**Kick-off: benchtop peristaltic dispensing pump with stand**

Microbiology and cell-culture labs fill tubes and dishes with sterile media by hand. They want a pump that delivers a set volume, a set number of times, with a pause between, started from the panel or a foot switch. We expect to sell 3,000 a year.

**Dispensing**
- At least 1 L/min of water, and 1.7 bar at the outlet for in-line filters.
- Doses of 25 mL and more within 2% after calibration.
- Uses the labs' silicone pump tube, 6.4 mm bore and 2.4 mm wall. It is changed from the front, without tools, with no more than 50 N of hand force.
- Whatever touches the media comes off and is autoclaved at 121 °C. The rest is wiped with 70% ethanol.

**Pump head interface**, shared with our other drives and heads
- Vertical face with two M4 fixings 63.5 mm apart, 12.7 mm below the shaft. Each sits in a locating socket in the head, 8.3 mm across and 5 mm deep.
- The head's shaft ends in a tang 12 mm wide and 3.4 mm thick, reaching 7.5 mm behind the face.

**Bench**
- Drive with head: at most 220 mm wide, 390 mm deep and 200 mm high, without cables.
- Complete with stand: at most 6.5 kg.
- The outlet can be set anywhere from 10 to 140 mm above the bench, with a 100 mm dish centred under it.
- The stand uses 12 mm laboratory rod, so that customers' own clamps fit. It must not tip on a 10° slope, however the outlet is set.

**Supply and surroundings**
- 100 to 240 V AC through an IEC C14 inlet; 0 to 40 °C; IP31.

**Cost**
- Factory cost of at most €400 at this volume, with tooling paid back within three years.

Processes and suppliers are open.

# The design

The brief fixes the tube, the head's mounting face and the rod. The rest follows from three jobs: squeezing the tube reliably, getting it in and out by hand, and keeping spilt media away from the mains.

**How many rollers, and how the track opens**

The tube is 11.2 mm outside. The simplest way to load it from the front is to lift the track straight off the rotor. That settles the number of rollers. Two rollers need 180° of track so that one always seals, and the ends of such an arc stand upright, so a straight lift doesn't open them. Three rollers need only 120°. Four need 90°, but every pinch costs volume. The bore swept at the tube's middle line is 2π × 20.9 × 32.2 mm² = 4.2 mL a turn. I estimate 2.9 mL after three pinches, or about 0.44 mL each. Four would leave about 2.5 mL, which is just under 1 L/min at 400 rpm. Three give about 1.16 L/min, so I take three.

The rollers are 14 mm across on an orbit of 16 mm radius, under a track of 26.5 mm radius. With the track's draft the gap is 3.6 mm at mid-width. Running play opens it to about 3.9 mm, against 4.8 mm for two tube walls, so the bore is shut with some squeeze. The wall's section is 66 mm², and 66 / 3.6 gives a flattened tube 18 mm wide, so the rollers are 21 mm long.

An eccentric disc on a hand lever lifts the block that carries the track. A throw of 8 mm gives 15.9 mm of lift, and the narrowest place between the track's flare and the rollers' circle is then 13.2 mm. A throw of 6 mm would leave 10.5 mm, less than the tube. Shut, the disc stands 5° past dead centre, so the tube's push keeps the lever down on its stop. I take 150 N for that push. At the worst lever angle it asks 150 × 8 / 57 = 21 N at the handle, and friction at 0.2 on cam and journal brings it to about 31 N.

Rollers also drag the tube along. At each exit the tube lies in vees, and a sprung acetal retainer presses two teeth onto it with about 12 N. A thumb tab lifts it.

The rotor runs in a sealed 12 × 21 × 5 bearing at each end, so the rollers hang between bearings and not out on a stub. Shaft, rollers and axles are turned stainless steel, and the two discs are laser-cut.

The head's five structural pieces could be milled from aluminium, but they have hollow backs, troughs and ribs, and 3,000 sets of that milling would eat the cost target. I mould them in PPS with 40% glass, which is stiff and stands ethanol. The walls are mostly 2.5 mm, with draft. Only the bearing seats are bored afterwards.

**Carrying the head without leaning on the case**

If the head were screwed to a plastic case, the case would creep and the shafts would drift out of line. Instead a 4 mm steel bracket carries the motor, and two 35 mm hexagon spacers run forward from it through clearance holes in the case. They enter the head's 5 mm sockets and locate it. Two long thumb screws hold it. The case carries none of the head's weight; a foam gasket seals between them.

Heads get swapped, so the coupling must forgive. An acetal slider between the motor's coupling and the tang allows 0.6 mm of offset either way, and its flared mouth leads the tang in.

For dosing I want countable motion. With a usual 200-step motor, one full step is 2.9 / 200 = 0.015 mL, whereas a geared DC motor would need a position sensor. I choose a bought 1.26 Nm NEMA 23 stepper. I expect about 1.05 Nm from it at top speed, against peaks of about 0.68 Nm at 1.7 bar. Both figures need testing.

**Mains below, media above**

The chassis is a folded tray of 1.5 mm steel: floor, sides and rear wall, earthed at its own stud. It weighs about 1.7 kg. At 2.5 mm it would gain over 1 kg and take the whole pump past 6.5 kg. Laser and brake need no tooling, which suits the volume.

The front and top are one moulding in flame-retardant ABS with 3 mm walls. A folded steel cover would need a separate raised boss for the vertical head face on the leaning panel, and joints where drips get in. The moulding gives boss, screw posts and recesses in one shot, and that should pay for its tool.

The keypad's lip, an O-ring on the encoder and the head's gasket seal their openings in the front. The mains rocker has only its flange on the film, so the drip test must watch it; a leak there calls for a sealed switch. Slots under the side seams let out what runs in there. All floor and fan slots are 2.2 mm wide, below the 2.5 mm IP3X probe.

I buy the 24 V, 50 W supply, fan, fused C14 inlet, display, encoder, switches and bearings. The two circuit boards are our own.

**A stand that leaves room for the dish**

The nozzle hangs 129 mm from the upright. A round base reaching as far as the foot's rear toes, 102 mm, would leave only 27 mm beside the nozzle's axis. A V-shaped foot with three toes leaves 58 mm as set up, enough for a 100 mm dish. It is sand-cast iron, about 1.1 kg: cheap weight, with simple patterns.

The upright is 12 mm stainless bar, 255 mm long above its thread. A die-cast cross clamp holds it and the arm in vees, each with one red hand screw. The nozzle is 316 steel with a welded collar, gripped by two acetal jaws. If the jaws' screw is overtightened they bend until their slit closes, at about 0.26 Nm by estimate, and the closed slit takes the rest.

**Order of assembly**

Standoffs, earth stud and feet go into the chassis first. The motor, coupling, slider and spacers are built on the bracket, and that drops in. Supply, driver board, fan and sockets follow, then the wiring. The case is fitted out with its panel parts and control board, plugged in while it stands clear, slid on from the front and fixed with four side screws. Its leads are long enough for it to come right off again. The head is built separately, rotor first and then the block, and goes on with the thumb screws. The stand and tube come last.

**Check against the brief**

- Set volume, count and pause, from panel or foot switch: not shown yet. The keys, dial, display and foot switch socket are drawn; the control program has to be written and tried.
- Flow of 1 L/min: about 1.16 L/min estimated; to be tested.
- Outlet pressure of 1.7 bar: to be tested. I expect the gap to grow to about 4.1 mm at full pressure, still under 4.8 mm, but this is where the head is weakest. If it leaks back, the block needs stiffening.
- Dose within 2% from 25 mL: to be tested. A dose can end anywhere in a roller's pinch, worth about 0.44 mL against the 0.5 mL allowed. If the 0.06 mL left is too little, the control must allow for the rollers' angle, which nothing in the model senses.
- Tube change from the front, without tools, at up to 50 N: met by calculation at the lever, at about 31 N; the push onto the nozzle's barb is to be tested.
- Autoclaving at 121 °C: met by choice of material. Only the silicone tube and the 316 nozzle touch media, and both come off, the nozzle with a screwdriver.
- Ethanol wiping: to be tested, on the ABS case above all.
- Head interface: met. The fixings are 63.5 mm apart and 12.7 mm below the shaft, the spacers are 8.1 mm over corners in 8.3 mm sockets, and the tang is as given.
- Size of 220 × 390 × 200 mm: met, at 198 mm over the side screws, 347 mm from thumb caps to chassis and 174 mm high.
- Mass of 6.5 kg: about 5.8 kg estimated; to be weighed.
- Outlet height of 10 to 140 mm: met, from the bench to 160 mm with the clamp fully on the rod.
- 100 mm dish: met, with 58 mm from the nozzle's axis to the foot.
- 12 mm rod: met.
- 10° slope: not shown with the tube on. Without it, and with the arm fully out over a long side, the centre of mass is about 25 mm inside the tipping line and 65 mm up, which allows about 20°. At 10° about 13 mm is left under some 1.5 kg, or 0.2 Nm, so a sideways pull of about 0.8 N at the arm's top height of 263 mm tips it. The tube's pull must be measured, and the foot made wider or heavier if that is too much.
- 100 to 240 V through a C14 inlet: met by the bought supply and inlet.
- 0 to 40 °C: to be tested.
- IP31: slots met at 2.2 mm; the drip test is to be done.
- Cost of €400, with tooling paid back in three years: not costed, neither the parts nor the tools; both need quotes before release. The moulded head and case, the untooled chassis and the sand-cast foot serve it.

**Rollers that can turn under a raised track**

Nothing stops the motor when the lever is raised, and a foot on the switch can start it while fingers are at the rollers. So safe loading is missed. The pump can't be released until raising the lever cuts the motor, and closing it doesn't start the motor again. The model still lacks this cut-out.

The head comes off without a plug, so I would try a magnet in the cam and a sensor inside the case. The cam's back is 9.7 mm in front of the mounting face and the case wall is 3 mm thick, so the two stand at least 12.7 mm apart, with the motor close behind. A trial has to show that the sensor switches before a finger fits under the track, and that the motor's field doesn't hold it on. Still to be worked out are the sensor's input on our boards, a stop that holds until someone presses start again, and how our other heads are to run on a drive that waits for a magnet.

design.py (build123d, millimetres) builds the pieces and their assembly, and ends with product, the parts list, where each made piece names the folder of its shop programs. Its other words: bodies: what moves as one, the first standing still; joins: how the copies of a body hold; joints: a tree, each at 0 in the pose drawn; after: joints that move first; holds_by: the pair that keeps a setting, or hand, or load; stops: copies that meet at the end of a range; loops: pins that close a linkage; followers: pushed along until they touch; springs: their two ends; order: each copy with the way it comes from, and how far; show: about six seconds of the product at work; comes_out: pulls right out; along: threaded on before the wire is fixed; slings: cloth or cord fast to two bodies; in_place: wound, tied or threaded where it sits; limbs: a latch, tab or flap that bends as part of its piece; yearly: how many are made in a year; spec: the ratings, loads, sizes and flows of such a product; turn: leaves its place by turning; harnesses: wires and cables with their ends, holds and runs, cut to length. Part 1 of 3:

FILE: design.py
"""Benchtop peristaltic dispensing pump: stepper drive, three-roller lever head, tube, nozzle and stand."""
from math import cos, radians, sin, sqrt, tan

from build123d import *


CUT, ADD, KEEP = Mode.SUBTRACT, Mode.ADD, Mode.INTERSECT
UP = (Align.CENTER, Align.CENTER, Align.MIN)
DOWN = (Align.CENTER, Align.CENTER, Align.MAX)
DRAFT = 0.6
BOTH = (1, -1)

# Case
FLOOR, TOP, WALL = 4, 170, 3
SLOPE, LEAN = 14, 2.2  # of the front and of the sides
TOP_HALF, FRONT_HALF, FACET_Y = 89.5, 91.5, 24
RIDGE_HALF, RIDGE_H, RIDGE_Y = 66, 4, 55
CASE_RIM = [(FACET_Y, FLOOR), (FACET_Y, 8), (62, 8), (272, 108), (272, 143), (255, TOP), (255, TOP + RIDGE_H)]  # behind the chassis's sides
BOSS_HALF, BOSS_TOP, BOSS_Y = 54, 112, -2
HEAD_X, HEAD_Z = -29.5, 55
PANEL = Plane((0, 0, FLOOR), (1, 0, 0), (0, -cos(radians(SLOPE)), sin(radians(SLOPE))))
HEAD = Plane((HEAD_X, BOSS_Y, HEAD_Z), (1, 0, 0), (0, -1, 0))

# Panel, in the plane of the sloped front
FILM_HALF, FILM_LOW, FILM_HIGH, FILM_STEP = 81.5, 16, 160.5, (33, 120.5)
RECESS, FILM_T = 1, 0.5
DISPLAY_AT, VIEW, WINDOW, BEZEL = (-26.5, 137), (66, 18), (77, 27), (71, 24)
DISPLAY_HOLES = [(DISPLAY_AT[0] + a * 37.5, DISPLAY_AT[1] + b * 15.5) for a in BOTH for b in BOTH]  # 16 x 2 module
DISPLAY_GAP, DISPLAY_PINS, BOARD_W, BOARD_T, PANEL_PLUG = 3, (-13, 15.5), -14, 1.6, (-50, 124)
DISPLAY_W = BOARD_W + DISPLAY_GAP + BOARD_T
DIAL_AT, DIAL_R, DIAL_MARKS, MARK_D, MARK_DEPTH = (58, 137), 17.5, 12, 2, 0.15
ENCODER_H, RING_GAP = 6.5, 1.2  # an O-ring of 1.5 seals the encoder's bush
KNOB_D, KNOB_H = 13, 14
KNOB_BORE, KNOB_DEPTH, KNOB_SCREW = 6, 11, 4  # for the encoder's shaft
KEYPAD_AT, KEY, KEY_TOP, KEY_TRAVEL, KEY_SWING = (DIAL_AT[0], 81.5), 11.5, 0.5, 0.3, 2.3
KEYPAD, KEY_CELL, KEY_WEB, PLUNGER_H, LIP = 35, 13.7, 0.6, 9.5, (0.8, 2, 0.4)  # the lip's width, height and squeeze
KEYS = [(-a * 7.6, b * 7.6) for b in BOTH for a in BOTH]
KEYS_AT = [(KEYPAD_AT[0] + x, KEYPAD_AT[1] + y) for x, y in KEYS]
ROCKER_AT, ROCKER_HOLE, ROCKER_SWING = (DIAL_AT[0], 35.5), (19.2, 12.9), 24
CONTROL_OUTLINE = [(-78, 117), (36, 117), (36, 55), (80, 55), (80, 159), (-78, 159)]
CONTROL_HOLES = [(-73, 137), (26, 137), (75, 153), (41, 103), (75, 103), (58, 59.5)]

# Chassis
SHEET, SIDE_GAP = 1.5, 0.5
LAND_W, LAND_H = 12, 0.4  # on the case, under each side screw
SIDE_OUTLINE = [(25, FLOOR), (25, 8), (50, 143), (273, 143), (279, 43), (268, 7.2), (244, 7.2), (244, FLOOR)]
SIDE_SCREWS, SIDE_HOLES = [(43, 15), (262, 122)], [4, 3.4]
REAR_Y, REAR_KNEE, REAR_TOP = 270, 142, (250, 165.5)  # it runs in under the case's top, so that drips stay outside
REAR_TAB = [(RIDGE_HALF + 2.5, REAR_TOP[1]), (RIDGE_HALF - 2, TOP)]
TONGUE = [(-92, 25), (-88.4, 4), (HEAD_X - 50, 4), (HEAD_X - 50, 1.8), (HEAD_X + 50, 1.8), (HEAD_X + 50, 4), (88.4, 4), (92, 25)]  # the floor follows the case's front
REAR_STEP, EAR_H, EAR_L, EAR_GAP, EAR_RELIEF = 106, 22, 15, 0.2, 1.2  # two ears of the rear wall take the rear side screws
FEET_AT = [(a * 72, y) for a in BOTH for y in (24, 246)]
FAN_AT, INLET_AT, SOCKET_AT, EARTH_AT = (-42, 90), (50, 75), (-60, 32), (8, 62)  # on the rear wall
FAN_HOLES = [(FAN_AT[0] + a * 25, FAN_AT[1] + b * 25) for a in BOTH for b in BOTH]
INLET_HOLES, INLET_CUTOUT = [(INLET_AT[0] + a * 18, INLET_AT[1]) for a in BOTH], (27.5, 31.5)  # IEC 60320 C14
INLET_TABS = {"L": (8, -8), "N": (-8, -8), "E": (0, 8)}  # IEC 60320: from inside, earth uppermost, line is on the right
VENT_W, VENT_PITCH = 2.2, 4.5  # IP31
FAN_VENTS = [(FAN_AT[0] + k * VENT_PITCH, FAN_AT[1], round(2 * sqrt(28**2 - (k * VENT_PITCH) ** 2))) for k in range(-5, 6)]
TIES_AT = [(66, 98), (-80, 100)]
FLOOR_SLOTS = [*((-45 + k * VENT_PITCH, 112, 44) for k in range(-6, 7)),  # vents
               *((a * 88, y, 56) for a in BOTH for y in (70, 135, 200)),  # drains under the side seams
               *((x + a * 3, y, 6) for x, y in TIES_AT for a in BOTH)]  # a cable tie goes round the bridge between each pair
SUPPLY_AT, SUPPLY_PITCH = (43, 185), 55
SUPPLY_HOLES = [(SUPPLY_AT[0], SUPPLY_AT[1] + a * SUPPLY_PITCH / 2) for a in BOTH]
DRIVER_AT, DRIVER_SIZE, STANDOFF_H = (-48, 184), (70, 80), 8
DRIVER_PLUGS = {"supply": (28, -20), "motor": (-3, -33), "panel": (-29, 14), "fan": (8, 35), "foot": (-16, 35)}
DRIVER_HOLES = [(a * 30.5, b * 35.5) for a in BOTH for b in BOTH]
STANDOFFS_AT = [(DRIVER_AT[0] + x, DRIVER_AT[1] + y) for x, y in DRIVER_HOLES]

# Motor mount
SPACER_L, SPACER_IN, SPACER_SEAT = 35, 5, 8.3  # each spacer stands in a socket of the head, as its dowel
BRACKET_T, BRACKET_HALF, BRACKET_TOP, BRACKET_END, BOND_AT = 4, 42, 86, 76, (35, 14)
BRACKET_Z = SPACER_IN - SPACER_L
BRACKET_Y = BOSS_Y - BRACKET_Z
BRACKET_SCREWS = [(HEAD_X + a * 33, y) for a in BOTH for y in (46, 68)]
MOTOR_HOLES, MOTOR_PILOT, MOTOR_SHAFT, MOTOR_FLANGE = [(a * 23.57, b * 23.57) for a in BOTH for b in BOTH], 38.1, 6.35, 5  # NEMA 23
COUPLING_D, COUPLING_L, COUPLING_Z, COUPLING_SCREW = 24, 24, -2.2, 17  # it runs clear of the gasket's lip, which the head presses back
SLIDER, SLIDER_FIT, FLOAT = (17, 11, 8), 0.04, 0.6  # an Oldham coupling: the two shafts may be 0.6 out of line either way
TANG_W, TANG_L, SLOT_W, SLOT_DEPTH = 3.4, 7.5, 4, 5.5
GASKET_T, GASKET_SEAT, GASKET_HOLE = 1.5, 1, 17

# Head, in its own frame: the shaft is the z axis, which runs forward from the mounting face
HALF, BELLY, BELLY_R, SHELL = 44, 30.5, 22, 2.5
CROWN = [(HALF, 46), (39.5, 55.5), (32.5, 62.5), (0, 69.5)]
EAVE, PITCH, APEX_R, SEAM, BEVEL = 1.5, 29, 22, 0.7, 4.5
ARCH_TOP, ARCH_R, ARCH_CORNER = 60.5, 85, 20
DECK, BLOCK_BACK, TUBE_Z, BLOCK_FRONT, LEVER_Z, GABLE_Z, PLATE_Z, FACE_Z, FRONT_Z = 18, 18.2, 29, 32.5, 36, 40.2, 42, 46, 56
MOUNT_HOLES = [(a * 31.75, -12.7) for a in BOTH]
FRONT_SCREWS, SPIGOT_DEPTH, PILOT_D = [(a * 23, -21) for a in BOTH], 2, 2.55
MOUNT_BOSS, LID_T, TOWER_FLOOR = 12, 2, 2
GUIDE_X, GUIDE_Y, GUIDE_Z, GUIDE_PLAY = (36.5, 39.5), (5, 46), 12, 0.1  # the block's ribs and their grooves, which run out at the shoulders
SLIDES_AT, SLIDE_W = [(a * 30, y) for a in BOTH for y in (17, 32)], 6
BUSH_D, BUSH_BORE, BUSH_FLANGE = 5.5, 3.1, (8.5, 1.5)  # they only keep the block on the body
PEGS_AT, PEG_D, PEG_H, TAG_AT, TAG = [(a * 19, 0) for a in BOTH], 4.5, 3, (0, -20.5), (23.5, 8)
LABEL_T, LABEL_LOW, LABEL_MARGIN = 0.3, 32, 3
TUBE_D, TUBE_BORE = 11.2, 6.4  # size 24 pump tube
TRACK_R, WRAP, FLARE_R, EXIT = 26.5, 60, 25, 15  # the tube takes up the play, and the gap is then 3.9, or 0.8 of its two walls
LEVER_Y, LEVER_D, LEVER_L, HANDLE_X = 38.5, 5, 60, 47
HANDLE_D, HANDLE_L, HANDLE_CONE, HANDLE_DEPTH = 8, 20, 5.5, 9
CAM_D, CAM_T, CAM_Z, THROW, PAST_CENTRE, CAM_PLAY = 28, 8, 9.7, 8, 5, 0.3
CAM_AT = (THROW * sin(radians(PAST_CENTRE)), LEVER_Y + THROW * cos(radians(PAST_CENTRE)))
GATE_FLAT = CAM_AT[0] + CAM_D / 2 - 0.2
CAMSHAFT_D, PIVOT_D, PIVOT_Z, PIVOT_END, RUNNING = 10, 6, 39.5, 43, 0.2
STRUT_T = 2  # a rib carries the track's load to the camshaft's boss
CAM_FLATS = (-3, 2.5)  # unequal, so that the cam goes on one way only
STEM_X, STEM_W, STEM_T, STEM_TOP, NECK_Y, SPRING_TOP = 39, 5, 6.6, 18, 12, 35  # the retainers, inside the block
RETAINER_DROP, RETAINER_LIFT = 3, 4
TAB_X, TAB_RECESS = HALF - 0.9, (5, 36, 24)
SEAT_DROP, VEE_T, BITE = 7.6, 2, 0.4  # the tube lies in two vees, and the retainer's teeth press it down between them
SPRING_D, SPRING_WIRE, SPRING_FREE, SPRING_COILS = 5, 0.65, 27, 16  # 12 N on the tube
THUMB_D, THUMB_TIP, THUMB_THREAD, THUMB_HEAD = 4, -60, 14, (7, 6.4)  # the steel head bears on the pump head
CAP_D, CAP_H = 10, 10

# Rotor
JOURNAL_D, DISC_SEAT_D, HUB_D, SHAFT_END = 12, 14, 16, 54
BEARINGS_Z, BEARING_D, BEARING_W, END_FLOAT = (9.5, 43.5), 21, 5, 0.3  # 6801
DISC_D, DISC_T, DISCS_Z, WELL_PLAY = 39, 2, (16, 40), 0.5  # each disc is sunk in a well of its wall
ROLLER_D, ROLLER_L, ROLLER_ORBIT, ROLLER_LAND = 14, 21, 16, 7.5  # the flattened tube is 18 wide
RACE_D, RACE_W, AXLE_D, AXLE_COLLAR = 9, 4, 4, 5.4  # 684, shielded
AXLE_L = DISCS_Z[1] + DISC_T - DISCS_Z[0]
ROLLERS_AT = [(ROLLER_ORBIT * sin(radians(a)), ROLLER_ORBIT * cos(radians(a))) for a in (0, 120, 240)]
PRESS = 0.02
BEARING_SEAT_D, RACE_SEAT_D = BEARING_D - PRESS / 2, RACE_D - PRESS / 2

# Stand
ROD_AT, FOOT_TURN, CLAMP_TURN, CLAMP_Z = (209, 278), 25, 37, 246
FOOT_TOES, FOOT_R, FOOT_H, FOOT_NOTCH, FOOT_WALL, PAD_H = [(0, -60), (63, 55), (-63, 55)], 18, 20, 13, 6, 3
SEAT_D, SEAT_DEPTH = 16, 1.5
ROD_D, ROD_L, ROD_THREAD, ROD_THREAD_L, ROD_RELIEF, ROD_FLATS = 12, 255, 10, 16, 3, (10, 19, 31)  # laboratory rod 12, M10 foot
CLAMP_D, CLAMP_T, CLAMP_ENDS, EYE_D = 27, 20, (-14, 36), 14
ARM_D, ARM_X, ARM_FRONT, PIN_Y = 10, 20, 82, 5
CORE_X = 11.7  # two pockets between the eyes, which leave a wall at the root of the upright's vee
ARM_BACK, SPIGOT_D, SPIGOT_L = 30, 7, 9
ROD_EYE, ARM_EYE = -(EYE_D - ROD_D) / sqrt(2), ARM_X + (EYE_D - ARM_D) / sqrt(2)  # each rod lies in its vee
GRIP_D, GRIP_L, GRIP_FLOOR, BOLT_L = 15, 25, 2, 20
REACH, SOCKET_HALF, PINCH_Y, JAW_TOP, JAW_END = 127, 6, 21, 10.5, -7.5
JAW_VEE, JAW_CHANNEL = 40, (16, 2.1, 12.5)
SLIT, HINGE_Y, HINGE_T = 1.5, 29.5, 2.2  # the jaws hinge on two thin webs, so that a quarter of the screw's force reaches the collar
NOZZLE_D, NOZZLE_BORE, NOZZLE_L, NOZZLE_TOP = 10, 5, 109, 6
BARB_D, BARB_NECK, BARB_L, BARB_CONE = 8.2, 7.6, 14, 5  # takes the 6.4 bore of size 24 tube
COLLAR_D, COLLAR_L, COLLAR_BORE = 15, 18, NOZZLE_D + 0.1
STAND = Location((*ROD_AT, CLAMP_Z), (0, 0, CLAMP_TURN))
NOZZLE = STAND * Pos(ARM_X, -REACH, NOZZLE_TOP)
INLET_RUN = [(-280, -23, 6), (-222, -11, 6), (-162, 10, 6), (-126, 33, 6), (-117, 72, 6), (-143, 110, 6), (-188, 120, 6.5),
             (-228, 100, 9), (-248, 62, 12), (-248, 20, 15), (-222, -18, 19), (-180, -31, 26), (-125, -34, 36)]
INLET_WAY = (1, 0.2, 0)
OUTLET_RUN = [(57, -26, 40), (92, -15, 37), (124, 2, 41), (150, 25, 55), (168, 53, 86), (179, 79, 127),
              (190, 103, 176), (205, 126, 222), (231, 150, 261), (251, 164, 279), (271, 175, 284), (291, 185, 279)]


def half_width(z):
    """Of the case's leaning sides."""
    return TOP_HALF + (TOP - z) * tan(radians(LEAN))


def prism(outline, z0, z1, mode=ADD, taper=DRAFT, on=Plane.XY):
    """An outline at z0, drawn out to z1; it narrows on the way by its draft."""
    way, solids = Vector(0, 0, z1 - z0), []
    for face in outline.faces():
        solid = Solid.extrude(face, way)
        if taper:
            solid = solid.draft(solid.faces().filter_by(lambda f: abs(f.normal_at().Z) < 0.5), Plane((0, 0, 0), z_dir=way), taper)
        solids.append(on.offset(z0) * solid)
    add(solids, mode=mode)


def pins(places, d, z0, z1, mode=ADD, taper=DRAFT, on=Plane.XY):
    """Round bosses or holes, d across at z0."""
    with BuildSketch() as circles:
        with Locations(*places):
            Circle(d / 2)
    prism(circles.sketch, z0, z1, mode, taper, on)


def turned(*profile):
    """A round piece from its corners (diameter, z)."""
    with BuildPart() as piece:
        with BuildSketch(Plane.XZ):
            Polygon(*[(d / 2, z) for d, z in profile], align=None)
        revolve(axis=Axis.Z)
    return piece.part


def sleeve(bore, d, length):
    return turned((bore, 0), (d, 0), (d, length), (bore, length))


def folded(line, t):
    """Section of a sheet along its middle line, bent at an inside radius of one thickness."""
    with BuildSketch() as section:
        with BuildLine():
            FilletPolyline(*line, radius=1.5 * t)
        trace(line_width=t)
    return section.sketch


# ---------------------------------------------------------------- drive


def case_form(inset):
    """The body of the case, outside (0) or inside its wall; both run on below and behind."""
    low, high = FLOOR - 10, TOP - inset
    with BuildPart() as form:
        with BuildSketch(Plane.XZ.offset(10)) as section:
            Polygon((inset - half_width(low), low), (half_width(low) - inset, low), (half_width(high) - inset, high), (inset - half_width(high), high), align=None)
            fillet(section.vertices().group_by(Axis.Y)[-1], 3.5 - inset)
        extrude(amount=-300)
        split(bisect_by=PANEL.offset(-inset), keep=Keep.BOTTOM)
        for a in BOTH:  # a narrow facet runs from each side to the front
            toe, heel = Vector(a * FRONT_HALF, 0, FLOOR), Vector(a * half_width(FLOOR), FACET_Y, FLOOR)
            peak = PANEL.from_local_coords((a * (TOP_HALF - 0.5), FILM_HIGH, 0))
            split(bisect_by=Plane(toe, z_dir=(heel - toe).cross(peak - toe) * a).offset(-inset), keep=Keep.BOTTOM)
        if not inset:
            fillet(form.faces().sort_by(Axis(PANEL.origin, PANEL.z_dir))[-1].edges().sort_by(Axis.Z)[1:], 1.5)
        with BuildSketch(Plane.XY.offset(high)):
            with Locations((0, RIDGE_Y + inset / 2)):
                RectangleRounded(2 * (RIDGE_HALF + RIDGE_H) - inset, 260, 12, align=(Align.CENTER, Align.MIN))
        extrude(amount=RIDGE_H, taper=45)
        with BuildSketch(HEAD.offset(-inset)):
            with Locations((0, BOSS_TOP - HEAD_Z - inset)):
                RectangleRounded(2 * (BOSS_HALF - inset), 130, 9 - inset, align=(Align.CENTER, Align.MAX))
        with BuildSketch(HEAD.offset(-36)):
            with Locations((0, BOSS_TOP - HEAD_Z - inset + 4)):
                RectangleRounded(2 * (BOSS_HALF - inset + 4), 134, 13 - inset, align=(Align.CENTER, Align.MAX))
        loft(ruled=True)
        rim = form.faces().sort_by(Axis.Y, reverse=True).filter_by(Plane.XZ)[-1]
        if not inset:
            fillet(rim.edges().filter_by(lambda e: e.center().Z > 0), 2.5)
    return form.part


def beyond_case():
    """All that lies below and behind the rim of the case."""
    with BuildPart() as room:
        with BuildSketch(Plane.YZ):
            Polygon((-200, FLOOR), *CASE_RIM, (255, 400), (500, 400), (500, -200), (-200, -200), align=None)
        extrude(amount=200, both=True)
    return room.part


def film_outline(grow=0):
    with BuildSketch() as outline:
        right, low, high, (x, y) = FILM_HALF + grow, FILM_LOW - grow, FILM_HIGH + grow, (v - grow for v in FILM_STEP)
        Polygon((x, low), (right, low), (right, high), (-right, high), (-right, y), (x, y), align=None)
        corners = outline.vertices().sort_by_distance((x, y, 0))
        fillet(corners[1:], 3 + grow)
        fillet(outline.vertices().sort_by_distance((x, y, 0))[0], 14 - grow)
    return outline.sketch


def gasket_outline(grow=0):
    with BuildSketch() as outline:
        Polygon(*MOUNT_HOLES, (0, 11), align=None)
        offset(amount=9 + grow)
    return outline.sketch


def make_case(drilled=True):
    with BuildPart() as case:
        add(case_form(0))
        with Locations(*side_screws(LAND_H)), Locations((-LAND_W / 2, 0)):
            Box(60, LAND_W, 1, align=(Align.MIN, Align.CENTER, Align.MAX))
        add(case_form(WALL), mode=CUT)
        add(beyond_case(), mode=CUT)
        pins(CONTROL_HOLES, 6.2, 1 - WALL, BOARD_W, on=PANEL)
        pins(CONTROL_HOLES, 2.35, BOARD_W, -WALL, CUT, on=PANEL)
        pins([DIAL_AT], 11, 1 - WALL, BOARD_W + ENCODER_H + RING_GAP, on=PANEL)
        pins([DIAL_AT], 7.6, 0, BOARD_W, CUT, on=PANEL)
        prism(gasket_outline(0.3), -GASKET_SEAT, 1, CUT, -20, HEAD)
        prism(film_outline(0.3), -RECESS, 1, CUT, -10, PANEL)
        with BuildSketch(PANEL):
            with Locations(DISPLAY_AT):
                RectangleRounded(WINDOW[0] + 0.4, WINDOW[1] + 0.4, 2)
        extrude(amount=-RECESS - FILM_T, mode=CUT)
        with BuildSketch(PANEL):
            with Locations(DISPLAY_AT):
                Rectangle(BEZEL[0] + 0.6, BEZEL[1] + 0.6)
            with Locations(*KEYS_AT):
                RectangleRounded(KEY + 0.6, KEY + 0.6, 1.3)
            with Locations(ROCKER_AT):
                Rectangle(*ROCKER_HOLE)
        extrude(amount=-WALL, mode=CUT)
        for place, d in (((0, 0), COUPLING_D + 3), *((p, 10) for p in MOUNT_HOLES)):  # for the coupling and the spacers
            with Locations(Plane(HEAD.from_local_coords((*place, -WALL / 2)), z_dir=PANEL.z_dir)):
                Cylinder(d / 2, 12, mode=CUT)
        if drilled:
            for place, d in zip(side_screws(), SIDE_HOLES * 2):
                with Locations(place):
                    Cylinder(d / 2, 12, mode=CUT)
    return case.part


def side_screws(out=0):
    """Places on the sides of the case, front and rear in turn; z points outward, and x back along the mould's pull."""
    return [Plane((a * half_width(z), y, z), -PANEL.z_dir, (a, 0, tan(radians(LEAN)))).offset(out).location for a in BOTH for y, z in SIDE_SCREWS]


def side_line(z):
    """Middle of the chassis's side wall."""
    return half_width(z) + SIDE_GAP + SHEET / 2


def ear_line(z):
    """Middle of an ear, inside the case's wall."""
    return half_width(z) - WALL - EAR_GAP - SHEET / 2


def rear_outline():
    """Right half of the rear wall (x, z); it steps in where the case comes down beside it, and is relieved at both ends of the ear."""
    foot, above = side_line(FLOOR) - 2.5, REAR_STEP + EAR_H + 2 * EAR_RELIEF
    return [(foot, FLOOR), (foot, 9), *((half_width(z) - 0.2, z) for z in (9, REAR_STEP)),
            *((ear_line(z) - 2 * SHEET, z) for z in (REAR_STEP, above)), *((half_width(z) - WALL - 0.8, z) for z in (above, TOP))]


def mirrored(half):
    return [*half, *((-x, y) for x, y in reversed(half))]


REAR = Plane((0, REAR_Y - SHEET / 2, 0), (1, 0, 0), (0, -1, 0))  # inner face of the rear wall
DECK_Z = FLOOR + SHEET


def make_chassis():
    middle, high = FLOOR + SHEET / 2, SIDE_OUTLINE[2][1] + 1
    with BuildPart() as rear:
        extrude(Plane.YZ * folded([(SIDE_OUTLINE[-1][0], middle), (REAR_Y, middle), (REAR_Y, REAR_KNEE), REAR_TOP], SHEET), 100, both=True)
        with BuildSketch(Plane.XZ):
            Polygon(*mirrored(rear_outline()), align=None)
        extrude(amount=-300, mode=KEEP)
        slope = Vector(0, REAR_TOP[0] - REAR_Y, REAR_TOP[1] - REAR_KNEE).normalized()
        with BuildSketch(Plane((0, *REAR_TOP), (1, 0, 0), Vector(1, 0, 0).cross(slope))):  # a tab closes the end of the case's ridge
            Polygon(*mirrored([(x, (z - REAR_TOP[1]) / slope.Z) for x, z in REAR_TAB]), align=None)
        extrude(amount=SHEET / 2, both=True)
        ear = Location((ear_line(REAR_STEP + EAR_RELIEF), REAR_Y, REAR_STEP + EAR_RELIEF), (0, -LEAN, 0))
        extrude(ear * folded([(-3 * SHEET, 0), (0, 0), (0, -EAR_L)], SHEET), EAR_H, dir=ear.z_axis.direction)
        mirror(about=Plane.YZ)
    with BuildPart() as chassis:
        extrude(Plane.XZ * folded(mirrored([(side_line(z), z) for z in (high, middle)]), SHEET), 300, dir=(0, 1, 0))
        with BuildSketch(Plane.YZ):
            Polygon(*SIDE_OUTLINE, align=None)
        extrude(amount=120, both=True, mode=KEEP)
        add(rear.part)
        with BuildSketch(Plane.XY.offset(FLOOR)):
            Polygon(*TONGUE, align=None)
        extrude(amount=SHEET)
        with BuildSketch(Plane.XY.offset(FLOOR)):
            for places, d in ((BRACKET_SCREWS, 4.5), (SUPPLY_HOLES, 3.4), (STANDOFFS_AT, 4.2)):
                with Locations(*places):
                    Circle(d / 2)
            for x, y, length in FLOOR_SLOTS:
                with Locations((x, y)):
                    SlotOverall(length, VENT_W, rotation=90)
        extrude(amount=SHEET, mode=CUT)
        with BuildSketch(REAR):
            for places, d in ((FAN_HOLES + INLET_HOLES, 3.4), ([SOCKET_AT], 12.2), ([EARTH_AT], 4)):
                with Locations(*places):
                    Circle(d / 2)
            with Locations(INLET_AT):
                Rectangle(*INLET_CUTOUT)
            for x, z, length in FAN_VENTS:
                with Locations((x, z)):
                    SlotOverall(length, VENT_W, rotation=90)
        extrude(amount=-SHEET, mode=CUT)
        with Locations(*side_screws()):
            Cylinder(1.7, 6, mode=CUT)
        with Locations(*side_screws()[1::2]):
            Cylinder(1.5, 12, mode=CUT)
    return chassis.part


def make_motor_bracket():
    y, z = BRACKET_Y + BRACKET_T / 2, DECK_Z + BRACKET_T / 2
    with BuildPart() as bracket:
        extrude(Plane.YZ.offset(HEAD_X) * folded([(BRACKET_END, z), (y, z), (y, BRACKET_TOP)], BRACKET_T), BRACKET_HALF, both=True)
        pins([(0, 0)], MOTOR_PILOT + 0.2, 0, -40, CUT, 0, HEAD)
        pins([*MOTOR_HOLES, *MOUNT_HOLES, BOND_AT], 4, 0, -40, CUT, 0, HEAD)
        pins(BRACKET_SCREWS, 4, 0, 10, CUT, 0)
    return bracket.part


def make_coupling():
    with BuildPart() as coupling:
        Cylinder(COUPLING_D / 2, COUPLING_L, align=DOWN)
        chamfer(coupling.edges().filter_by(GeomType.CIRCLE), 0.5)
        Cylinder(MOTOR_SHAFT / 2, COUPLING_L, align=DOWN, mode=CUT)
        Box(SLIDER[0], COUPLING_D, SLIDER[2], align=DOWN, mode=CUT)
        pins([(0, -COUPLING_SCREW)], 4, 0, -COUPLING_D, CUT, 0, Plane.XZ)
    return coupling.part


def make_slider():
    """It slides one way in the coupling's slot, and the tang slides the other way in it; a loose peg keeps it near the middle."""
    length, width, high = SLIDER
    pocket = (JOURNAL_D + 2 * FLOAT, TANG_W + SLIDER_FIT)
    with BuildPart() as slider:
        Box(length - SLIDER_FIT, width, high, align=DOWN)
        pins([(0, 0)], MOTOR_SHAFT - 2 * FLOAT, -high, -high - 2)
        Box(*pocket, TANG_L + COUPLING_Z + 0.5, align=DOWN, mode=CUT)
        for z, x, y in ((-1.5, 0, 0), (0, 1, 2.4)):  # leads the tang in
            with BuildSketch(Plane.XY.offset(z)):
                Rectangle(pocket[0] + x, pocket[1] + y)
        loft(ruled=True, mode=CUT)
    return slider.part


def make_head_gasket():
    """Closed-cell foam round the case's three holes; its lip keeps the slider in while the head is off."""
    with BuildPart() as gasket:
        with BuildSketch():
            add(gasket_outline())
            Circle(GASKET_HOLE / 2, mode=CUT)
            with Locations(*MOUNT_HOLES):
                Circle(SPACER_SEAT / 2, mode=CUT)
        extrude(amount=GASKET_T)
    return gasket.part


def make_panel_film():
    with BuildPart() as film:
        with BuildSketch():
            add(film_outline())
            with Locations(DISPLAY_AT):
                RectangleRounded(*VIEW, 1, mode=CUT)
            with Locations(DIAL_AT):
                Circle(4, mode=CUT)
            with Locations(*KEYS_AT):
                RectangleRounded(KEY + 0.6, KEY + 0.6, 1.3, mode=CUT)
            with Locations(ROCKER_AT):
                Rectangle(ROCKER_HOLE[0] + 1.2, ROCKER_HOLE[1] + 0.4, mode=CUT)
        extrude(amount=FILM_T)
        with BuildSketch(Plane.XY.offset(FILM_T)):
            with Locations(DIAL_AT), PolarLocations(DIAL_R, DIAL_MARKS):
                Circle(MARK_D / 2)
        extrude(amount=-MARK_DEPTH, mode=CUT)
    return film.part


def make_window():
    with BuildPart() as window:
        with BuildSketch():
            RectangleRounded(*WINDOW, 2)
        extrude(amount=FILM_T)
    return window.part


def make_keypad():
    """Four keys on thin webs in one mat. It stands on the control board at z = 0, and its lip seals on the inside of the panel."""
    (lip_w, lip_h, squeeze), web = LIP, (KEY_CELL - KEY) / 2
    base, knee = squeeze - WALL - BOARD_W - lip_h, PLUNGER_H - web
    with BuildSketch() as keys:
        with Locations(*KEYS):
            RectangleRounded(KEY, KEY, 1)
    with BuildSketch() as cells:
        with Locations(*KEYS):
            RectangleRounded(KEY_CELL, KEY_CELL, 1 + web)
    with BuildPart() as keypad:
        with BuildSketch():
            RectangleRounded(KEYPAD, KEYPAD, 4)
        extrude(amount=base)
        with BuildSketch(Plane.XY.offset(base)):
            RectangleRounded(KEYPAD - 2, KEYPAD - 2, 3)
            offset(amount=-lip_w, mode=CUT)
        extrude(amount=lip_h)
        prism(cells.sketch, knee + KEY_WEB, base, CUT, 0)
        prism(cells.sketch, knee + KEY_WEB, PLUNGER_H + KEY_WEB, taper=45)
        prism(keys.sketch, PLUNGER_H + KEY_WEB, KEY_TOP - BOARD_W, taper=1)
        fillet(keypad.edges().group_by(Axis.Z)[-1], 0.5)
        prism(cells.sketch, knee, 0, CUT, -DRAFT)
        prism(cells.sketch, knee, PLUNGER_H, CUT, 45)
    return keypad.part


def make_knob():
    with BuildPart() as knob:
        Cylinder(KNOB_D / 2, KNOB_H, align=UP)
        chamfer(knob.edges().group_by(Axis.Z)[-1], 0.8)
        Cylinder(KNOB_BORE / 2, KNOB_DEPTH, align=UP, mode=CUT)
        pins([(0, KNOB_SCREW)], 3, 0, KNOB_D, CUT, 0, Plane.XZ)
    return knob.part


def make_control_board():
    with BuildPart() as board:
        with BuildSketch() as outline:
            Polygon(*CONTROL_OUTLINE, align=None)
            fillet(outline.vertices(), 2)
            with Locations(*CONTROL_HOLES, *DISPLAY_HOLES):
                Circle(1.6, mode=CUT)
            with Locations(DIAL_AT), GridLocations(0, 11.2, 1, 2):  # for the encoder's lugs
                SlotOverall(2.8, 1.5, mode=CUT)
        extrude(amount=BOARD_T)
    return board.part


def make_driver_board():
    with BuildPart() as board:
        with BuildSketch():
            RectangleRounded(*DRIVER_SIZE, 2)
            with Locations(*DRIVER_HOLES):
                Circle(1.6, mode=CUT)
        extrude(amount=BOARD_T)
    return board.part


# ---------------------------------------------------------------- head


def crown(inset=0):
    """Outline of the head's body, and of the block above the track."""
    with BuildSketch() as outline:
        with BuildLine():
            FilletPolyline(CROWN[0], (HALF, -BELLY), (-HALF, -BELLY), (-HALF, CROWN[0][1]), radius=BELLY_R)
            for a in BOTH:
                side, shoulder, peak = ((a * x, y) for x, y in CROWN[:3])
                RadiusArc(side, shoulder, -a * 13)
                RadiusArc(shoulder, peak, a * 13)
            ThreePointArc(CROWN[2], CROWN[3], (-CROWN[2][0], CROWN[2][1]))
        make_face()
        if inset:
            offset(amount=-inset, kind=Kind.INTERSECTION)
    return outline.sketch


def tube_line(rise=0, run=12):
    """The tube's middle line over the rotor and out to both sides, raised by rise."""
    with BuildLine() as line:
        arc = CenterArc((0, 0), TRACK_R - TUBE_D / 2 + rise, 90 + WRAP, -2 * WRAP)
        for end, a in ((1, 1), (0, -1)):
            flare = JernArc(arc @ end, (arc % end) * a, FLARE_R - rise, a * (WRAP - EXIT))
            Line(flare @ 1, flare @ 1 + (flare % 1) * run)
    return line.wire()


def under_tube(rise):
    """All that lies under that line."""
    line = tube_line(rise, 20)
    with BuildSketch() as region:
        with BuildLine():
            add(line)
            Polyline(line @ 0, ((line @ 0).X, -40), ((line @ 1).X, -40), line @ 1)
        make_face()
    return region.sketch


def gable(drop=0, inset=0):
    """Outline of the head's front, with its roof lowered by drop."""
    half, slope = HALF - inset, tan(radians(PITCH))
    eave = EAVE - drop + inset * (slope - 1 / cos(radians(PITCH)))
    with BuildSketch() as outline:
        Polygon((-half, inset - BELLY), (half, inset - BELLY), (half, eave), (0, eave + half * slope), (-half, eave), align=None)
        fillet(outline.vertices().group_by(Axis.Y)[0], BELLY_R - inset)
        fillet(outline.vertices().group_by(Axis.Y)[-1], APEX_R - inset)
    return outline.sketch


def arch(inset=0, low=EAVE):
    """Outline of the block's face and of its label."""
    with BuildSketch() as outline:
        with Locations((0, ARCH_TOP - ARCH_R)):
            Circle(ARCH_R - inset)
        with Locations((0, low)):
            Rectangle(2 * (HALF - inset), ARCH_TOP, align=(Align.CENTER, Align.MIN), mode=KEEP)
        fillet(outline.vertices().group_by(Axis.Y)[-1], ARCH_CORNER - inset)
    return outline.sketch


def patch(x0, x1, y0, y1):
    """A rectangle on the right of the head, and its twin on the left."""
    with BuildSketch() as pair:
        with Locations(*[(a * (x0 + x1) / 2, (y0 + y1) / 2) for a in BOTH]):
            Rectangle(x1 - x0, y1 - y0)
    return pair.sketch


def trough(inset):
    """Section of the wall under the rotor, with the tube's two seats and the ribs that its vees are cut in."""
    left = STEM_X - STEM_W / 2 - 0.5
    ribs = patch(left - VEE_T, left, -12, 5) + patch(HALF - inset - SHELL, HALF, -12, 5)
    with BuildSketch() as section:
        add(under_tube(0) & ribs)
        add(under_tube(-SEAT_DROP))
        add(gable(0, inset), mode=KEEP)
        with BuildSketch(mode=CUT):
            add(under_tube(-SEAT_DROP - SHELL))
            Rectangle(2 * MOUNT_HOLES[0][0], 60)
            add(gable(0, inset + SHELL), mode=KEEP)
        with Locations(*MOUNT_HOLES):
            Circle(4.5)
    return section.sketch


def tube_exit():
    """Square to the tube where it leaves on the right; x runs along the shaft, and y downward."""
    line = tube_line()
    return Plane(line @ 1, (0, 0, 1), line % 1)


def vees():
    """Right-angled grooves along the tube, on both sides; body and front each make one flank."""
    with BuildPart() as grooves:
        with BuildSketch(tube_exit().offset(2)):
            with Locations((TUBE_Z, 0)):
                Rectangle(TUBE_D - 2 * BITE, TUBE_D - 2 * BITE, rotation=45)
        extrude(amount=-14)
        mirror(about=Plane.YZ)
    return grooves.part


def make_head_body(stock=0):
    back, cam_y, well = DECK - SHELL, CAM_AT[1] + 0.05 - CAM_PLAY / 2, DISCS_Z[0] - WELL_PLAY - 0.2
    left, right, low = GUIDE_X[0] - GUIDE_PLAY, GUIDE_X[1] + GUIDE_PLAY, GUIDE_Y[0] - 1
    with BuildPart() as body:
        prism(crown(), 0, DECK)
        prism(crown(SHELL), 0, back, CUT)
        prism(crown(SHELL / 2), 0, LID_T, CUT)
        prism(trough(0.2), DECK, TUBE_Z)
        add(vees(), mode=CUT)
        pins(MOUNT_HOLES, MOUNT_BOSS, back, 0)
        pins(FRONT_SCREWS, 6.5, DECK, TUBE_Z)
        pins([(0, 0)], DISC_D + 2 * (WELL_PLAY + SHELL), back, well - SHELL)
        pins([(0, 0)], BEARING_D + 2 * SHELL, back, BEARINGS_Z[0] - SHELL)
        pins([(0, 0)], DISC_D + 2 * WELL_PLAY, well, DECK, CUT, -DRAFT)
        for wall, z, mode in ((SHELL, back, ADD), (0, DECK, CUT)):  # the cam's recess
            with BuildSketch(mode=Mode.PRIVATE) as recess:
                with Locations((0, cam_y)):
                    SlotCenterToCenter(2 * THROW + 0.6, CAM_D + CAM_PLAY + 2 * wall)
            prism(recess.sketch, z, CAM_Z - CAM_PLAY - wall, mode)
        prism(patch(left - 1.9, HALF, low - SHELL, CROWN[-1][1]) & crown(SHELL / 2), back, GUIDE_Z - SHELL)
        prism(patch(left, right, low, CROWN[-1][1]), DECK, GUIDE_Z - 0.3, CUT)
        with BuildSketch(Plane.XY.offset(DECK)):  # for the slide bushes, and two drains from the hollow back
            (x, low), (_, high) = SLIDES_AT[:2]
            for a in BOTH:
                SlotCenterPoint((a * x, (low + high) / 2 + THROW), (a * x, low - 0.5), SLIDE_W)
                with Locations((a * 14, 4.9 - BELLY)):
                    Circle(2)
        extrude(amount=-SHELL, mode=CUT)
        pins([(0, 0)], BEARING_SEAT_D - 2 * stock, DECK, BEARINGS_Z[0], CUT, 0)
        pins([(0, 0)], 18, DECK, 0, CUT, 0)
        pins(MOUNT_HOLES, 5, 0, TUBE_Z, CUT)
        pins(MOUNT_HOLES, SPACER_SEAT, 0, SPACER_IN, CUT)
        pins(MOUNT_HOLES, SPACER_SEAT + 1.5, 0, 1.5, CUT, 30)
        pins(MOUNT_HOLES, 6.7, TUBE_Z, TUBE_Z - SPIGOT_DEPTH - 0.2, CUT, 0)
        with Locations((0, -BELLY, TUBE_Z)):  # drains the head if the tube splits
            Box(8, 4 * SHELL, SPIGOT_DEPTH + 0.2, align=DOWN, mode=CUT)
        pins(FRONT_SCREWS, 3.4, back, TUBE_Z, CUT)
    return body.part


def make_head_back():
    """Closes the body, in its rebate; a collar sheds drips round the shaft, and two sockets take the pegs of another head."""
    back = DECK - SHELL
    with BuildPart() as lid:
        prism(crown(SHELL / 2 + 0.1), 0, LID_T)
        pins(FRONT_SCREWS, 9.6, LID_T, back)
        pins([(0, 0)], JOURNAL_D + 5.5, LID_T, LID_T + 3.5)
        pins(PEGS_AT, 8, LID_T, LID_T + 3.5)
        pins(FRONT_SCREWS, 6.4, 0, back - TOWER_FLOOR, CUT)
        pins(FRONT_SCREWS, 3.4, 0, back, CUT)
        pins([(0, 0)], JOURNAL_D + 1.5, 0, back, CUT)
        pins(PEGS_AT, PEG_D + 0.1, 0, PEG_H + 0.5, CUT)
        pins(MOUNT_HOLES, MOUNT_BOSS, 0, LID_T, CUT)
    return lid.part


def make_head_front(stock=0):
    inside = FRONT_Z - SHELL
    with BuildPart() as front:
        for inset, end, mode in ((0, FRONT_Z, ADD), (SHELL, inside, CUT)):
            for z, drop, draft in ((GABLE_Z, 0, 0), (FACE_Z, 0, 0.1), (end, BEVEL * (end - FACE_Z) / (FRONT_Z - FACE_Z), 0.3)):
                with BuildSketch(Plane.XY.offset(z)):
                    add(gable(SEAM + drop, inset + draft))
            loft(ruled=True, mode=mode)
            if not inset:
                fillet(front.edges().group_by(Axis.Z)[-1], 1)
        prism(trough(0), GABLE_Z, TUBE_Z)
        add(vees(), mode=CUT)
        prism(trough(0) & gable(0, SHELL / 2), GABLE_Z, inside, taper=-DRAFT)
        pins(MOUNT_HOLES, 6.5, TUBE_Z, TUBE_Z - SPIGOT_DEPTH, taper=0)  # spigots
        pins(FRONT_SCREWS, 6.8, inside, TUBE_Z)
        pins([(0, 0)], BEARING_D + 2 * SHELL, inside, BEARINGS_Z[1] - 0.1, taper=1.5)
        pins([(0, 0)], BEARING_SEAT_D - 2 * stock, GABLE_Z, BEARINGS_Z[1] + BEARING_W + END_FLOAT, CUT, 0)
        pins([(0, 0)], 18.5, GABLE_Z, inside, CUT, 1.5)
        pins([(0, 0)], DISC_D + 2 * WELL_PLAY, DISCS_Z[1] + DISC_T + WELL_PLAY, GABLE_Z, CUT, -DRAFT)
        pins([(0, 0)], 14, inside, FRONT_Z, CUT, 0)
        pins([(0, 0)], 15, FRONT_Z, FRONT_Z - 0.6, CUT, 45)
        pins(MOUNT_HOLES, 4.4, TUBE_Z - SPIGOT_DEPTH, FRONT_Z, CUT, -DRAFT)
        pins(FRONT_SCREWS, PILOT_D, TUBE_Z, inside, CUT)
        pins(PEGS_AT, PEG_D, FRONT_Z, FRONT_Z + PEG_H, taper=3)
        fillet(front.edges().group_by(Axis.Z)[-1], 1.5)
        with BuildSketch(Plane.XY.offset(FRONT_Z)):
            with Locations(TAG_AT):
                SlotOverall(TAG[0] + 0.4, TAG[1] + 0.4)
        extrude(amount=-LABEL_T, mode=CUT)
    return front.part


def make_pressure_block():
    deck, left, right = BLOCK_FRONT - SHELL, STEM_X - STEM_W / 2 - 0.2, STEM_X + STEM_W / 2 + 0.2
    floor, back_of_track = TUBE_Z - STEM_T / 2 - 0.2, under_tube(TUBE_D / 2 + 3)
    with BuildPart() as block:
        prism(crown(), BLOCK_BACK, BLOCK_FRONT)
        prism(crown(SHELL), BLOCK_BACK, deck, CUT)
        with BuildSketch(mode=Mode.PRIVATE) as track:
            add(back_of_track)
            Rectangle(2 * HALF - 2, 80, mode=KEEP)
        prism(track.sketch, deck, BLOCK_BACK)
        with BuildSketch(mode=Mode.PRIVATE) as track:
            add(back_of_track)
            Rectangle(2 * left - 3, 80, mode=KEEP)
        prism(track.sketch, BLOCK_FRONT, GABLE_Z - 0.3)
        prism(patch(left - 1.8, HALF - 1, 0, SPRING_TOP + SHELL), deck, floor - SHELL)
        prism(patch(*GUIDE_X, *GUIDE_Y), BLOCK_BACK, deck, taper=-DRAFT)
        prism(patch(*GUIDE_X, *GUIDE_Y), BLOCK_BACK, GUIDE_Z)
        pins(SLIDES_AT, 6.5, deck, BLOCK_BACK)
        pins([(0, LEVER_Y)], CAMSHAFT_D + 2 * SHELL, deck, BLOCK_BACK)
        with BuildSketch(mode=Mode.PRIVATE) as strut:
            with Locations((0, (TRACK_R + LEVER_Y) / 2)):
                Rectangle(STRUT_T, LEVER_Y - TRACK_R)
        prism(strut.sketch, BLOCK_BACK, deck, taper=-DRAFT)
        prism(under_tube(TUBE_D / 2), BLOCK_BACK, PLATE_Z, CUT, -DRAFT)
        pins([(0, LEVER_Y)], CAMSHAFT_D + RUNNING, BLOCK_BACK, BLOCK_FRONT, CUT, -DRAFT)
        pins(SLIDES_AT, 3.3, BLOCK_BACK, BLOCK_FRONT, CUT)
        prism(patch(left, right, -5, SPRING_TOP), floor, BLOCK_FRONT, CUT, -DRAFT)  # the retainers' pockets
        prism(patch(STEM_X, HALF + 1, NECK_Y - RETAINER_DROP, STEM_TOP + RETAINER_LIFT), floor, BLOCK_FRONT, CUT, -DRAFT)
        low, high, back = TAB_RECESS
        for a in BOTH:  # the thumb tabs lie in these
            with BuildSketch(Plane((a * TAB_X, (low + high) / 2, BLOCK_FRONT), (0, 1, 0), (a, 0, tan(radians(DRAFT))))):
                RectangleRounded(high - low, 2 * (BLOCK_FRONT - back), 5)
            extrude(amount=2, mode=CUT)
    return block.part


def make_block_face():
    floor = LEVER_Y - LEVER_D / 2
    with BuildPart() as face:
        prism(arch(), PLATE_Z, FACE_Z)
        fillet(face.edges().group_by(Axis.Z)[-1].sort_by(Axis.Y)[1:], 2)
        prism(arch(), PLATE_Z, BLOCK_FRONT)
        prism(arch(SHELL, -10), BLOCK_FRONT, PLATE_Z, CUT)
        prism(patch(0, HALF + 1, floor, ARCH_TOP + 1), BLOCK_FRONT, PIVOT_Z, CUT)  # the lever's channel
        prism(patch(14, HALF - 1, floor - SHELL, floor + 0.1), PLATE_Z, BLOCK_FRONT)
        prism(patch(STEM_X - 1.2, STEM_X + 0.4, EAVE, floor - 1), PLATE_Z, BLOCK_FRONT)  # keeps the retainers in
        pins(SLIDES_AT, 6.5, PLATE_Z, BLOCK_FRONT)
        pins(SLIDES_AT, PILOT_D, BLOCK_FRONT, PLATE_Z, CUT)
        pins([(0, LEVER_Y)], PIVOT_D + 2 * SHELL, PLATE_Z, PIVOT_Z)
        pins([(0, LEVER_Y)], PIVOT_D + RUNNING, PIVOT_Z, PIVOT_END + 0.5, CUT, 0)
        for end in (BLOCK_FRONT, FACE_Z):
            prism(gable(0, -0.1), PLATE_Z, end, CUT, -DRAFT)
        prism(arch(LABEL_MARGIN - 0.2, LABEL_LOW - 0.2), FACE_Z, FACE_Z - LABEL_T, CUT, 0)
    return face.part


def make_block_label():
    with BuildPart() as label:
        extrude(arch(LABEL_MARGIN, LABEL_LOW), LABEL_T)
    return label.part


def make_front_label():
    with BuildPart() as label:
        with BuildSketch():
            SlotOverall(*TAG)
        extrude(amount=LABEL_T)
    return label.part


def bush_profile():
    d, t = BUSH_FLANGE
    return [(d, 0), (d, t), (BUSH_D, t), (BUSH_D, t + 0.1 + SHELL + BLOCK_BACK - DECK)]


def make_slide_bush():
    return turned((BUSH_BORE, 0), *bush_profile(), (BUSH_BORE, bush_profile()[-1][1]))


def make_cam():
    centre = (CAM_AT[0], CAM_AT[1] - LEVER_Y)
    with BuildPart() as cam:
        pins([centre], CAM_D, CAM_T, 0)
        split(bisect_by=Plane.YZ.offset(GATE_FLAT), keep=Keep.BOTTOM)
        with BuildSketch(mode=Mode.PRIVATE) as pockets:
            with Locations(centre):
                Circle(CAM_D / 2 - 2.2)
            Circle(CAMSHAFT_D / 2 + 1.8, mode=CUT)
            Rectangle(2, 2 * CAM_D, rotation=-PAST_CENTRE, mode=CUT)
            fillet(pockets.vertices(), 0.6)
        prism(pockets.sketch, CAM_T, SHELL, CUT)
        with BuildSketch():
            Circle(CAMSHAFT_D / 2 + 0.05)
            with Locations((0, sum(CAM_FLATS) / 2)):
                Rectangle(2 * CAMSHAFT_D, CAM_FLATS[1] - CAM_FLATS[0] + 0.05, mode=KEEP)
        extrude(amount=CAM_T, mode=CUT)
    return cam.part


def camshaft_profile():
    hub = PIVOT_Z - 0.1
    return [(CAMSHAFT_D - 1, CAM_Z), (CAMSHAFT_D, CAM_Z + 0.5), (CAMSHAFT_D, hub), (PIVOT_D, hub), (PIVOT_D, PIVOT_END - 0.5), (PIVOT_D - 1, PIVOT_END)]


def make_camshaft():
    with BuildPart() as shaft:
        add(turned((0, CAM_Z), *camshaft_profile(), (0, PIVOT_END)))
        with Locations(*[(0, flat - a * CAMSHAFT_D / 2, CAM_Z) for flat, a in zip(CAM_FLATS, BOTH)]):
            Box(CAMSHAFT_D, CAMSHAFT_D, CAM_T, align=UP, mode=CUT)
        pins([(0, LEVER_Z)], LEVER_D - PRESS, -CAMSHAFT_D, CAMSHAFT_D, CUT, 0, Plane.YZ)
    return shaft.part


def handle_profile():
    return [(LEVER_D + 0.8, 0), (HANDLE_D, HANDLE_CONE), (HANDLE_D, HANDLE_L - 0.5), (HANDLE_D - 1, HANDLE_L)]


def make_lever_handle():
    return turned((0, HANDLE_DEPTH), (LEVER_D - PRESS, HANDLE_DEPTH), (LEVER_D - PRESS, 0), *handle_profile(), (0, HANDLE_L))

def shaft_profile():
    rear, front = BEARINGS_Z[0] + BEARING_W, BEARINGS_Z[1]
    seat, low, high = DISC_SEAT_D + 2 * PRESS, DISCS_Z[0] + DISC_T, DISCS_Z[1]
    return [(JOURNAL_D - 1, -TANG_L), (JOURNAL_D, 0.5 - TANG_L), (JOURNAL_D, rear), (seat - 0.6, rear), (seat, rear + 0.5), (seat, low), (HUB_D, low),
            (HUB_D, high), (seat, high), (seat, front - 0.5), (seat - 0.6, front), (JOURNAL_D, front), (JOURNAL_D, SHAFT_END - 0.5), (JOURNAL_D - 1, SHAFT_END)]


def make_rotor_shaft():
    """A tang drives it; the slot in front takes the tang of a second head. The discs sit on knurls."""
    with BuildPart() as shaft:
        add(turned((0, -TANG_L), *shaft_profile(), (0, SHAFT_END)))
        with Locations(*[(0, a * (TANG_W + JOURNAL_D) / 2, -TANG_L) for a in BOTH]):
            Box(JOURNAL_D, JOURNAL_D, TANG_L, align=UP, mode=CUT)
        with Locations((0, 0, SHAFT_END)):
            Box(JOURNAL_D, SLOT_W, SLOT_DEPTH, align=DOWN, mode=CUT)
    return shaft.part


def make_rotor_disc():
    with BuildPart() as disc:
        with BuildSketch():
            Circle(DISC_D / 2)
            Circle(DISC_SEAT_D / 2, mode=CUT)
            with Locations(*ROLLERS_AT):
                Circle((AXLE_D - PRESS) / 2, mode=CUT)
        extrude(amount=DISC_T)
    return disc.part


def make_roller():
    end, land = ROLLER_L / 2, ROLLER_L / 2 - RACE_W
    half = [(ROLLER_D, end - 0.4), (ROLLER_D - 0.8, end), (RACE_SEAT_D, end), (RACE_SEAT_D, land), (ROLLER_LAND, land)]
    return turned(*half, *[(d, -z) for d, z in reversed(half)])


def axle_profile():
    land = ROLLER_L / 2 - RACE_W
    half = [(AXLE_COLLAR, land), (AXLE_D, land), (AXLE_D, AXLE_L / 2 - 0.3), (AXLE_D - 0.4, AXLE_L / 2)]
    return [(d, -z) for d, z in reversed(half)] + half


def make_roller_axle():
    return turned((0, -AXLE_L / 2), *axle_profile(), (0, AXLE_L / 2))


def retainer_notch():
    """A vee of 120 degrees along the tube, and a groove across it that leaves two teeth."""
    with BuildPart() as notch:
        with BuildSketch(tube_exit()):
            RegularPolygon(TUBE_D / 2 - BITE, 6, major_radius=False, rotation=90)
        extrude(amount=-12)
        with Locations((STEM_X, 0)):
            Box(STEM_W - 3, 9, TUBE_D - 2)
    return notch.part


def make_retainer():
    """A stem with a toothed vee for the tube, and a thumb tab outside the block."""
    left, right, tab = STEM_X - STEM_W / 2, STEM_X + STEM_W / 2, TAB_X + 0.3
    with BuildPart() as retainer:
        with BuildSketch(mode=Mode.PRIVATE) as outline:
            Polygon((left, -2), (right, -2), (right, NECK_Y), (tab + 1.5, NECK_Y), (tab + 3, 22), (tab + 6, 25.5), (tab + 2, 28), (tab + 1.2, 30), (tab, 30), (tab, STEM_TOP), (left, STEM_TOP), align=None)
        for a in BOTH:
            prism(outline.sketch, 0, a * STEM_T / 2)
            pins([(right, (NECK_Y + STEM_TOP) / 2)], 3, a * STEM_T / 2, a, CUT)
        add(retainer_notch(), mode=CUT)
    return retainer.part


def make_thumb_screw():
    d, high = THUMB_HEAD
    return turned((0, THUMB_TIP), (THUMB_D, THUMB_TIP), (THUMB_D, 0), (d, 0), (d, high), (0, high))


def make_thumb_cap():
    with BuildPart() as cap:
        pins([(0, 0)], CAP_D, 0, CAP_H, taper=1)
        fillet(cap.edges().group_by(Axis.Z)[-1], 1)
        with Locations((0, 0, CAP_H)):
            Box(1.2, CAP_D, 1.5, align=DOWN, mode=CUT)
        add(make_thumb_screw(), mode=CUT)
    return cap.part


# ---------------------------------------------------------------- stand


def foot_outline(inset=0):
    r = FOOT_R - inset
    with BuildSketch() as outline:
        with BuildLine():
            apex, right, left = FOOT_TOES
            FilletPolyline(right, (0, FOOT_NOTCH - FOOT_R - 9), left, radius=12 + FOOT_R)
            Polyline(left, apex, right)
        make_face()
        offset(amount=r)
    return outline.sketch


def foot_hollow():
    """Under the foot, between its toes and the upright's boss."""
    with BuildPart() as hollow:
        with BuildSketch(mode=Mode.PRIVATE) as plan:
            add(foot_outline(FOOT_WALL))
            with Locations(*FOOT_TOES, (0, 0)):
                Circle(FOOT_R - 3, mode=CUT)
            fillet(plan.vertices().filter_by(lambda v: min(abs(v.distance_to((*p, 0)) - FOOT_R + 3) for p in (*FOOT_TOES, (0, 0))) < 0.01), 4)
        prism(plan.sketch, 0, FOOT_H - 8, taper=3)
        fillet(hollow.edges().group_by(Axis.Z)[-1], 2.5)
    return hollow.part


def make_foot(machined=True):
    with BuildPart() as foot:
        prism(foot_outline(), 0, FOOT_H, taper=3)
        fillet(foot.edges().group_by(Axis.Z)[-1], 4)
        add(foot_hollow(), mode=CUT)
        pins(FOOT_TOES, 16, FOOT_H, FOOT_H - 1.2, CUT, 50)
        if machined:
            pins([(0, 0)], SEAT_D, FOOT_H, FOOT_H - SEAT_DEPTH, CUT, 0)
            pins([(0, 0)], ROD_THREAD, 0, FOOT_H, CUT, 0)
    return foot.part


def upright_profile():
    relief = ROD_THREAD - 2.2
    return [(relief, -ROD_THREAD_L), (ROD_THREAD, 1.1 - ROD_THREAD_L), (ROD_THREAD, -ROD_RELIEF), (relief, -ROD_RELIEF), (relief, 0), (ROD_D, 0), (ROD_D, ROD_L - 1), (ROD_D - 2, ROD_L)]


def make_upright():
    across, low, high = ROD_FLATS
    with BuildPart() as rod:
        add(turned((0, -ROD_THREAD_L), *upright_profile(), (0, ROD_L)))
        with Locations(*[(0, a * (across + ROD_D) / 2, low) for a in BOTH]):
            Box(ROD_D, ROD_D, high - low, align=UP, mode=CUT)
    return rod.part


def eye(centre, way, d=EYE_D):
    """A round hole that runs out into a vee."""
    with BuildSketch() as outline:
        with Locations((centre, 0)):
            Circle(d / 2)
            Rectangle(d / 2, d / 2, rotation=45 - 90 * way, align=Align.MIN)
    return outline.sketch


def clamp_body():
    left, right = CLAMP_ENDS
    with BuildPart() as body:
        with BuildSketch():
            Polygon((left, 0), (right, 0), (right - 0.6, CLAMP_D / 2), (left + 0.6, CLAMP_D / 2), align=None)
        revolve(axis=Axis.X)
        fillet(body.edges().filter_by(GeomType.CIRCLE), 2.5)
        Box(200, CLAMP_T, 200, mode=KEEP)
        pins([(CORE_X, a * 5.6) for a in BOTH], 5, -CLAMP_T / 2, CLAMP_T / 2 - 4, CUT, 2, Plane.XZ)  # cored from behind
        pins([(x, a * 6) for x in (left + 3.7, right - 4) for a in BOTH], 3.4, -CLAMP_T / 2, 3, CUT, 2, Plane.XZ)
    return body.part


def make_cross_clamp():
    with BuildPart() as clamp:
        add(clamp_body())
        extrude(eye(ROD_EYE, 1), CLAMP_D, both=True, mode=CUT)
        for centre, way in ((ROD_EYE, 1), (ARM_EYE, -1)):
            extrude(Plane.XZ * eye(centre, way), CLAMP_D, both=True, mode=CUT)
        for end, centre in zip(CLAMP_ENDS, (ROD_EYE, ARM_EYE)):
            pins([(0, 0)], 5, centre, end, CUT, 0, Plane.YZ)
    return clamp.part


def make_clamp_bolt():
    return make_hexagon(8, 3.5, 0, (5, BOLT_L))
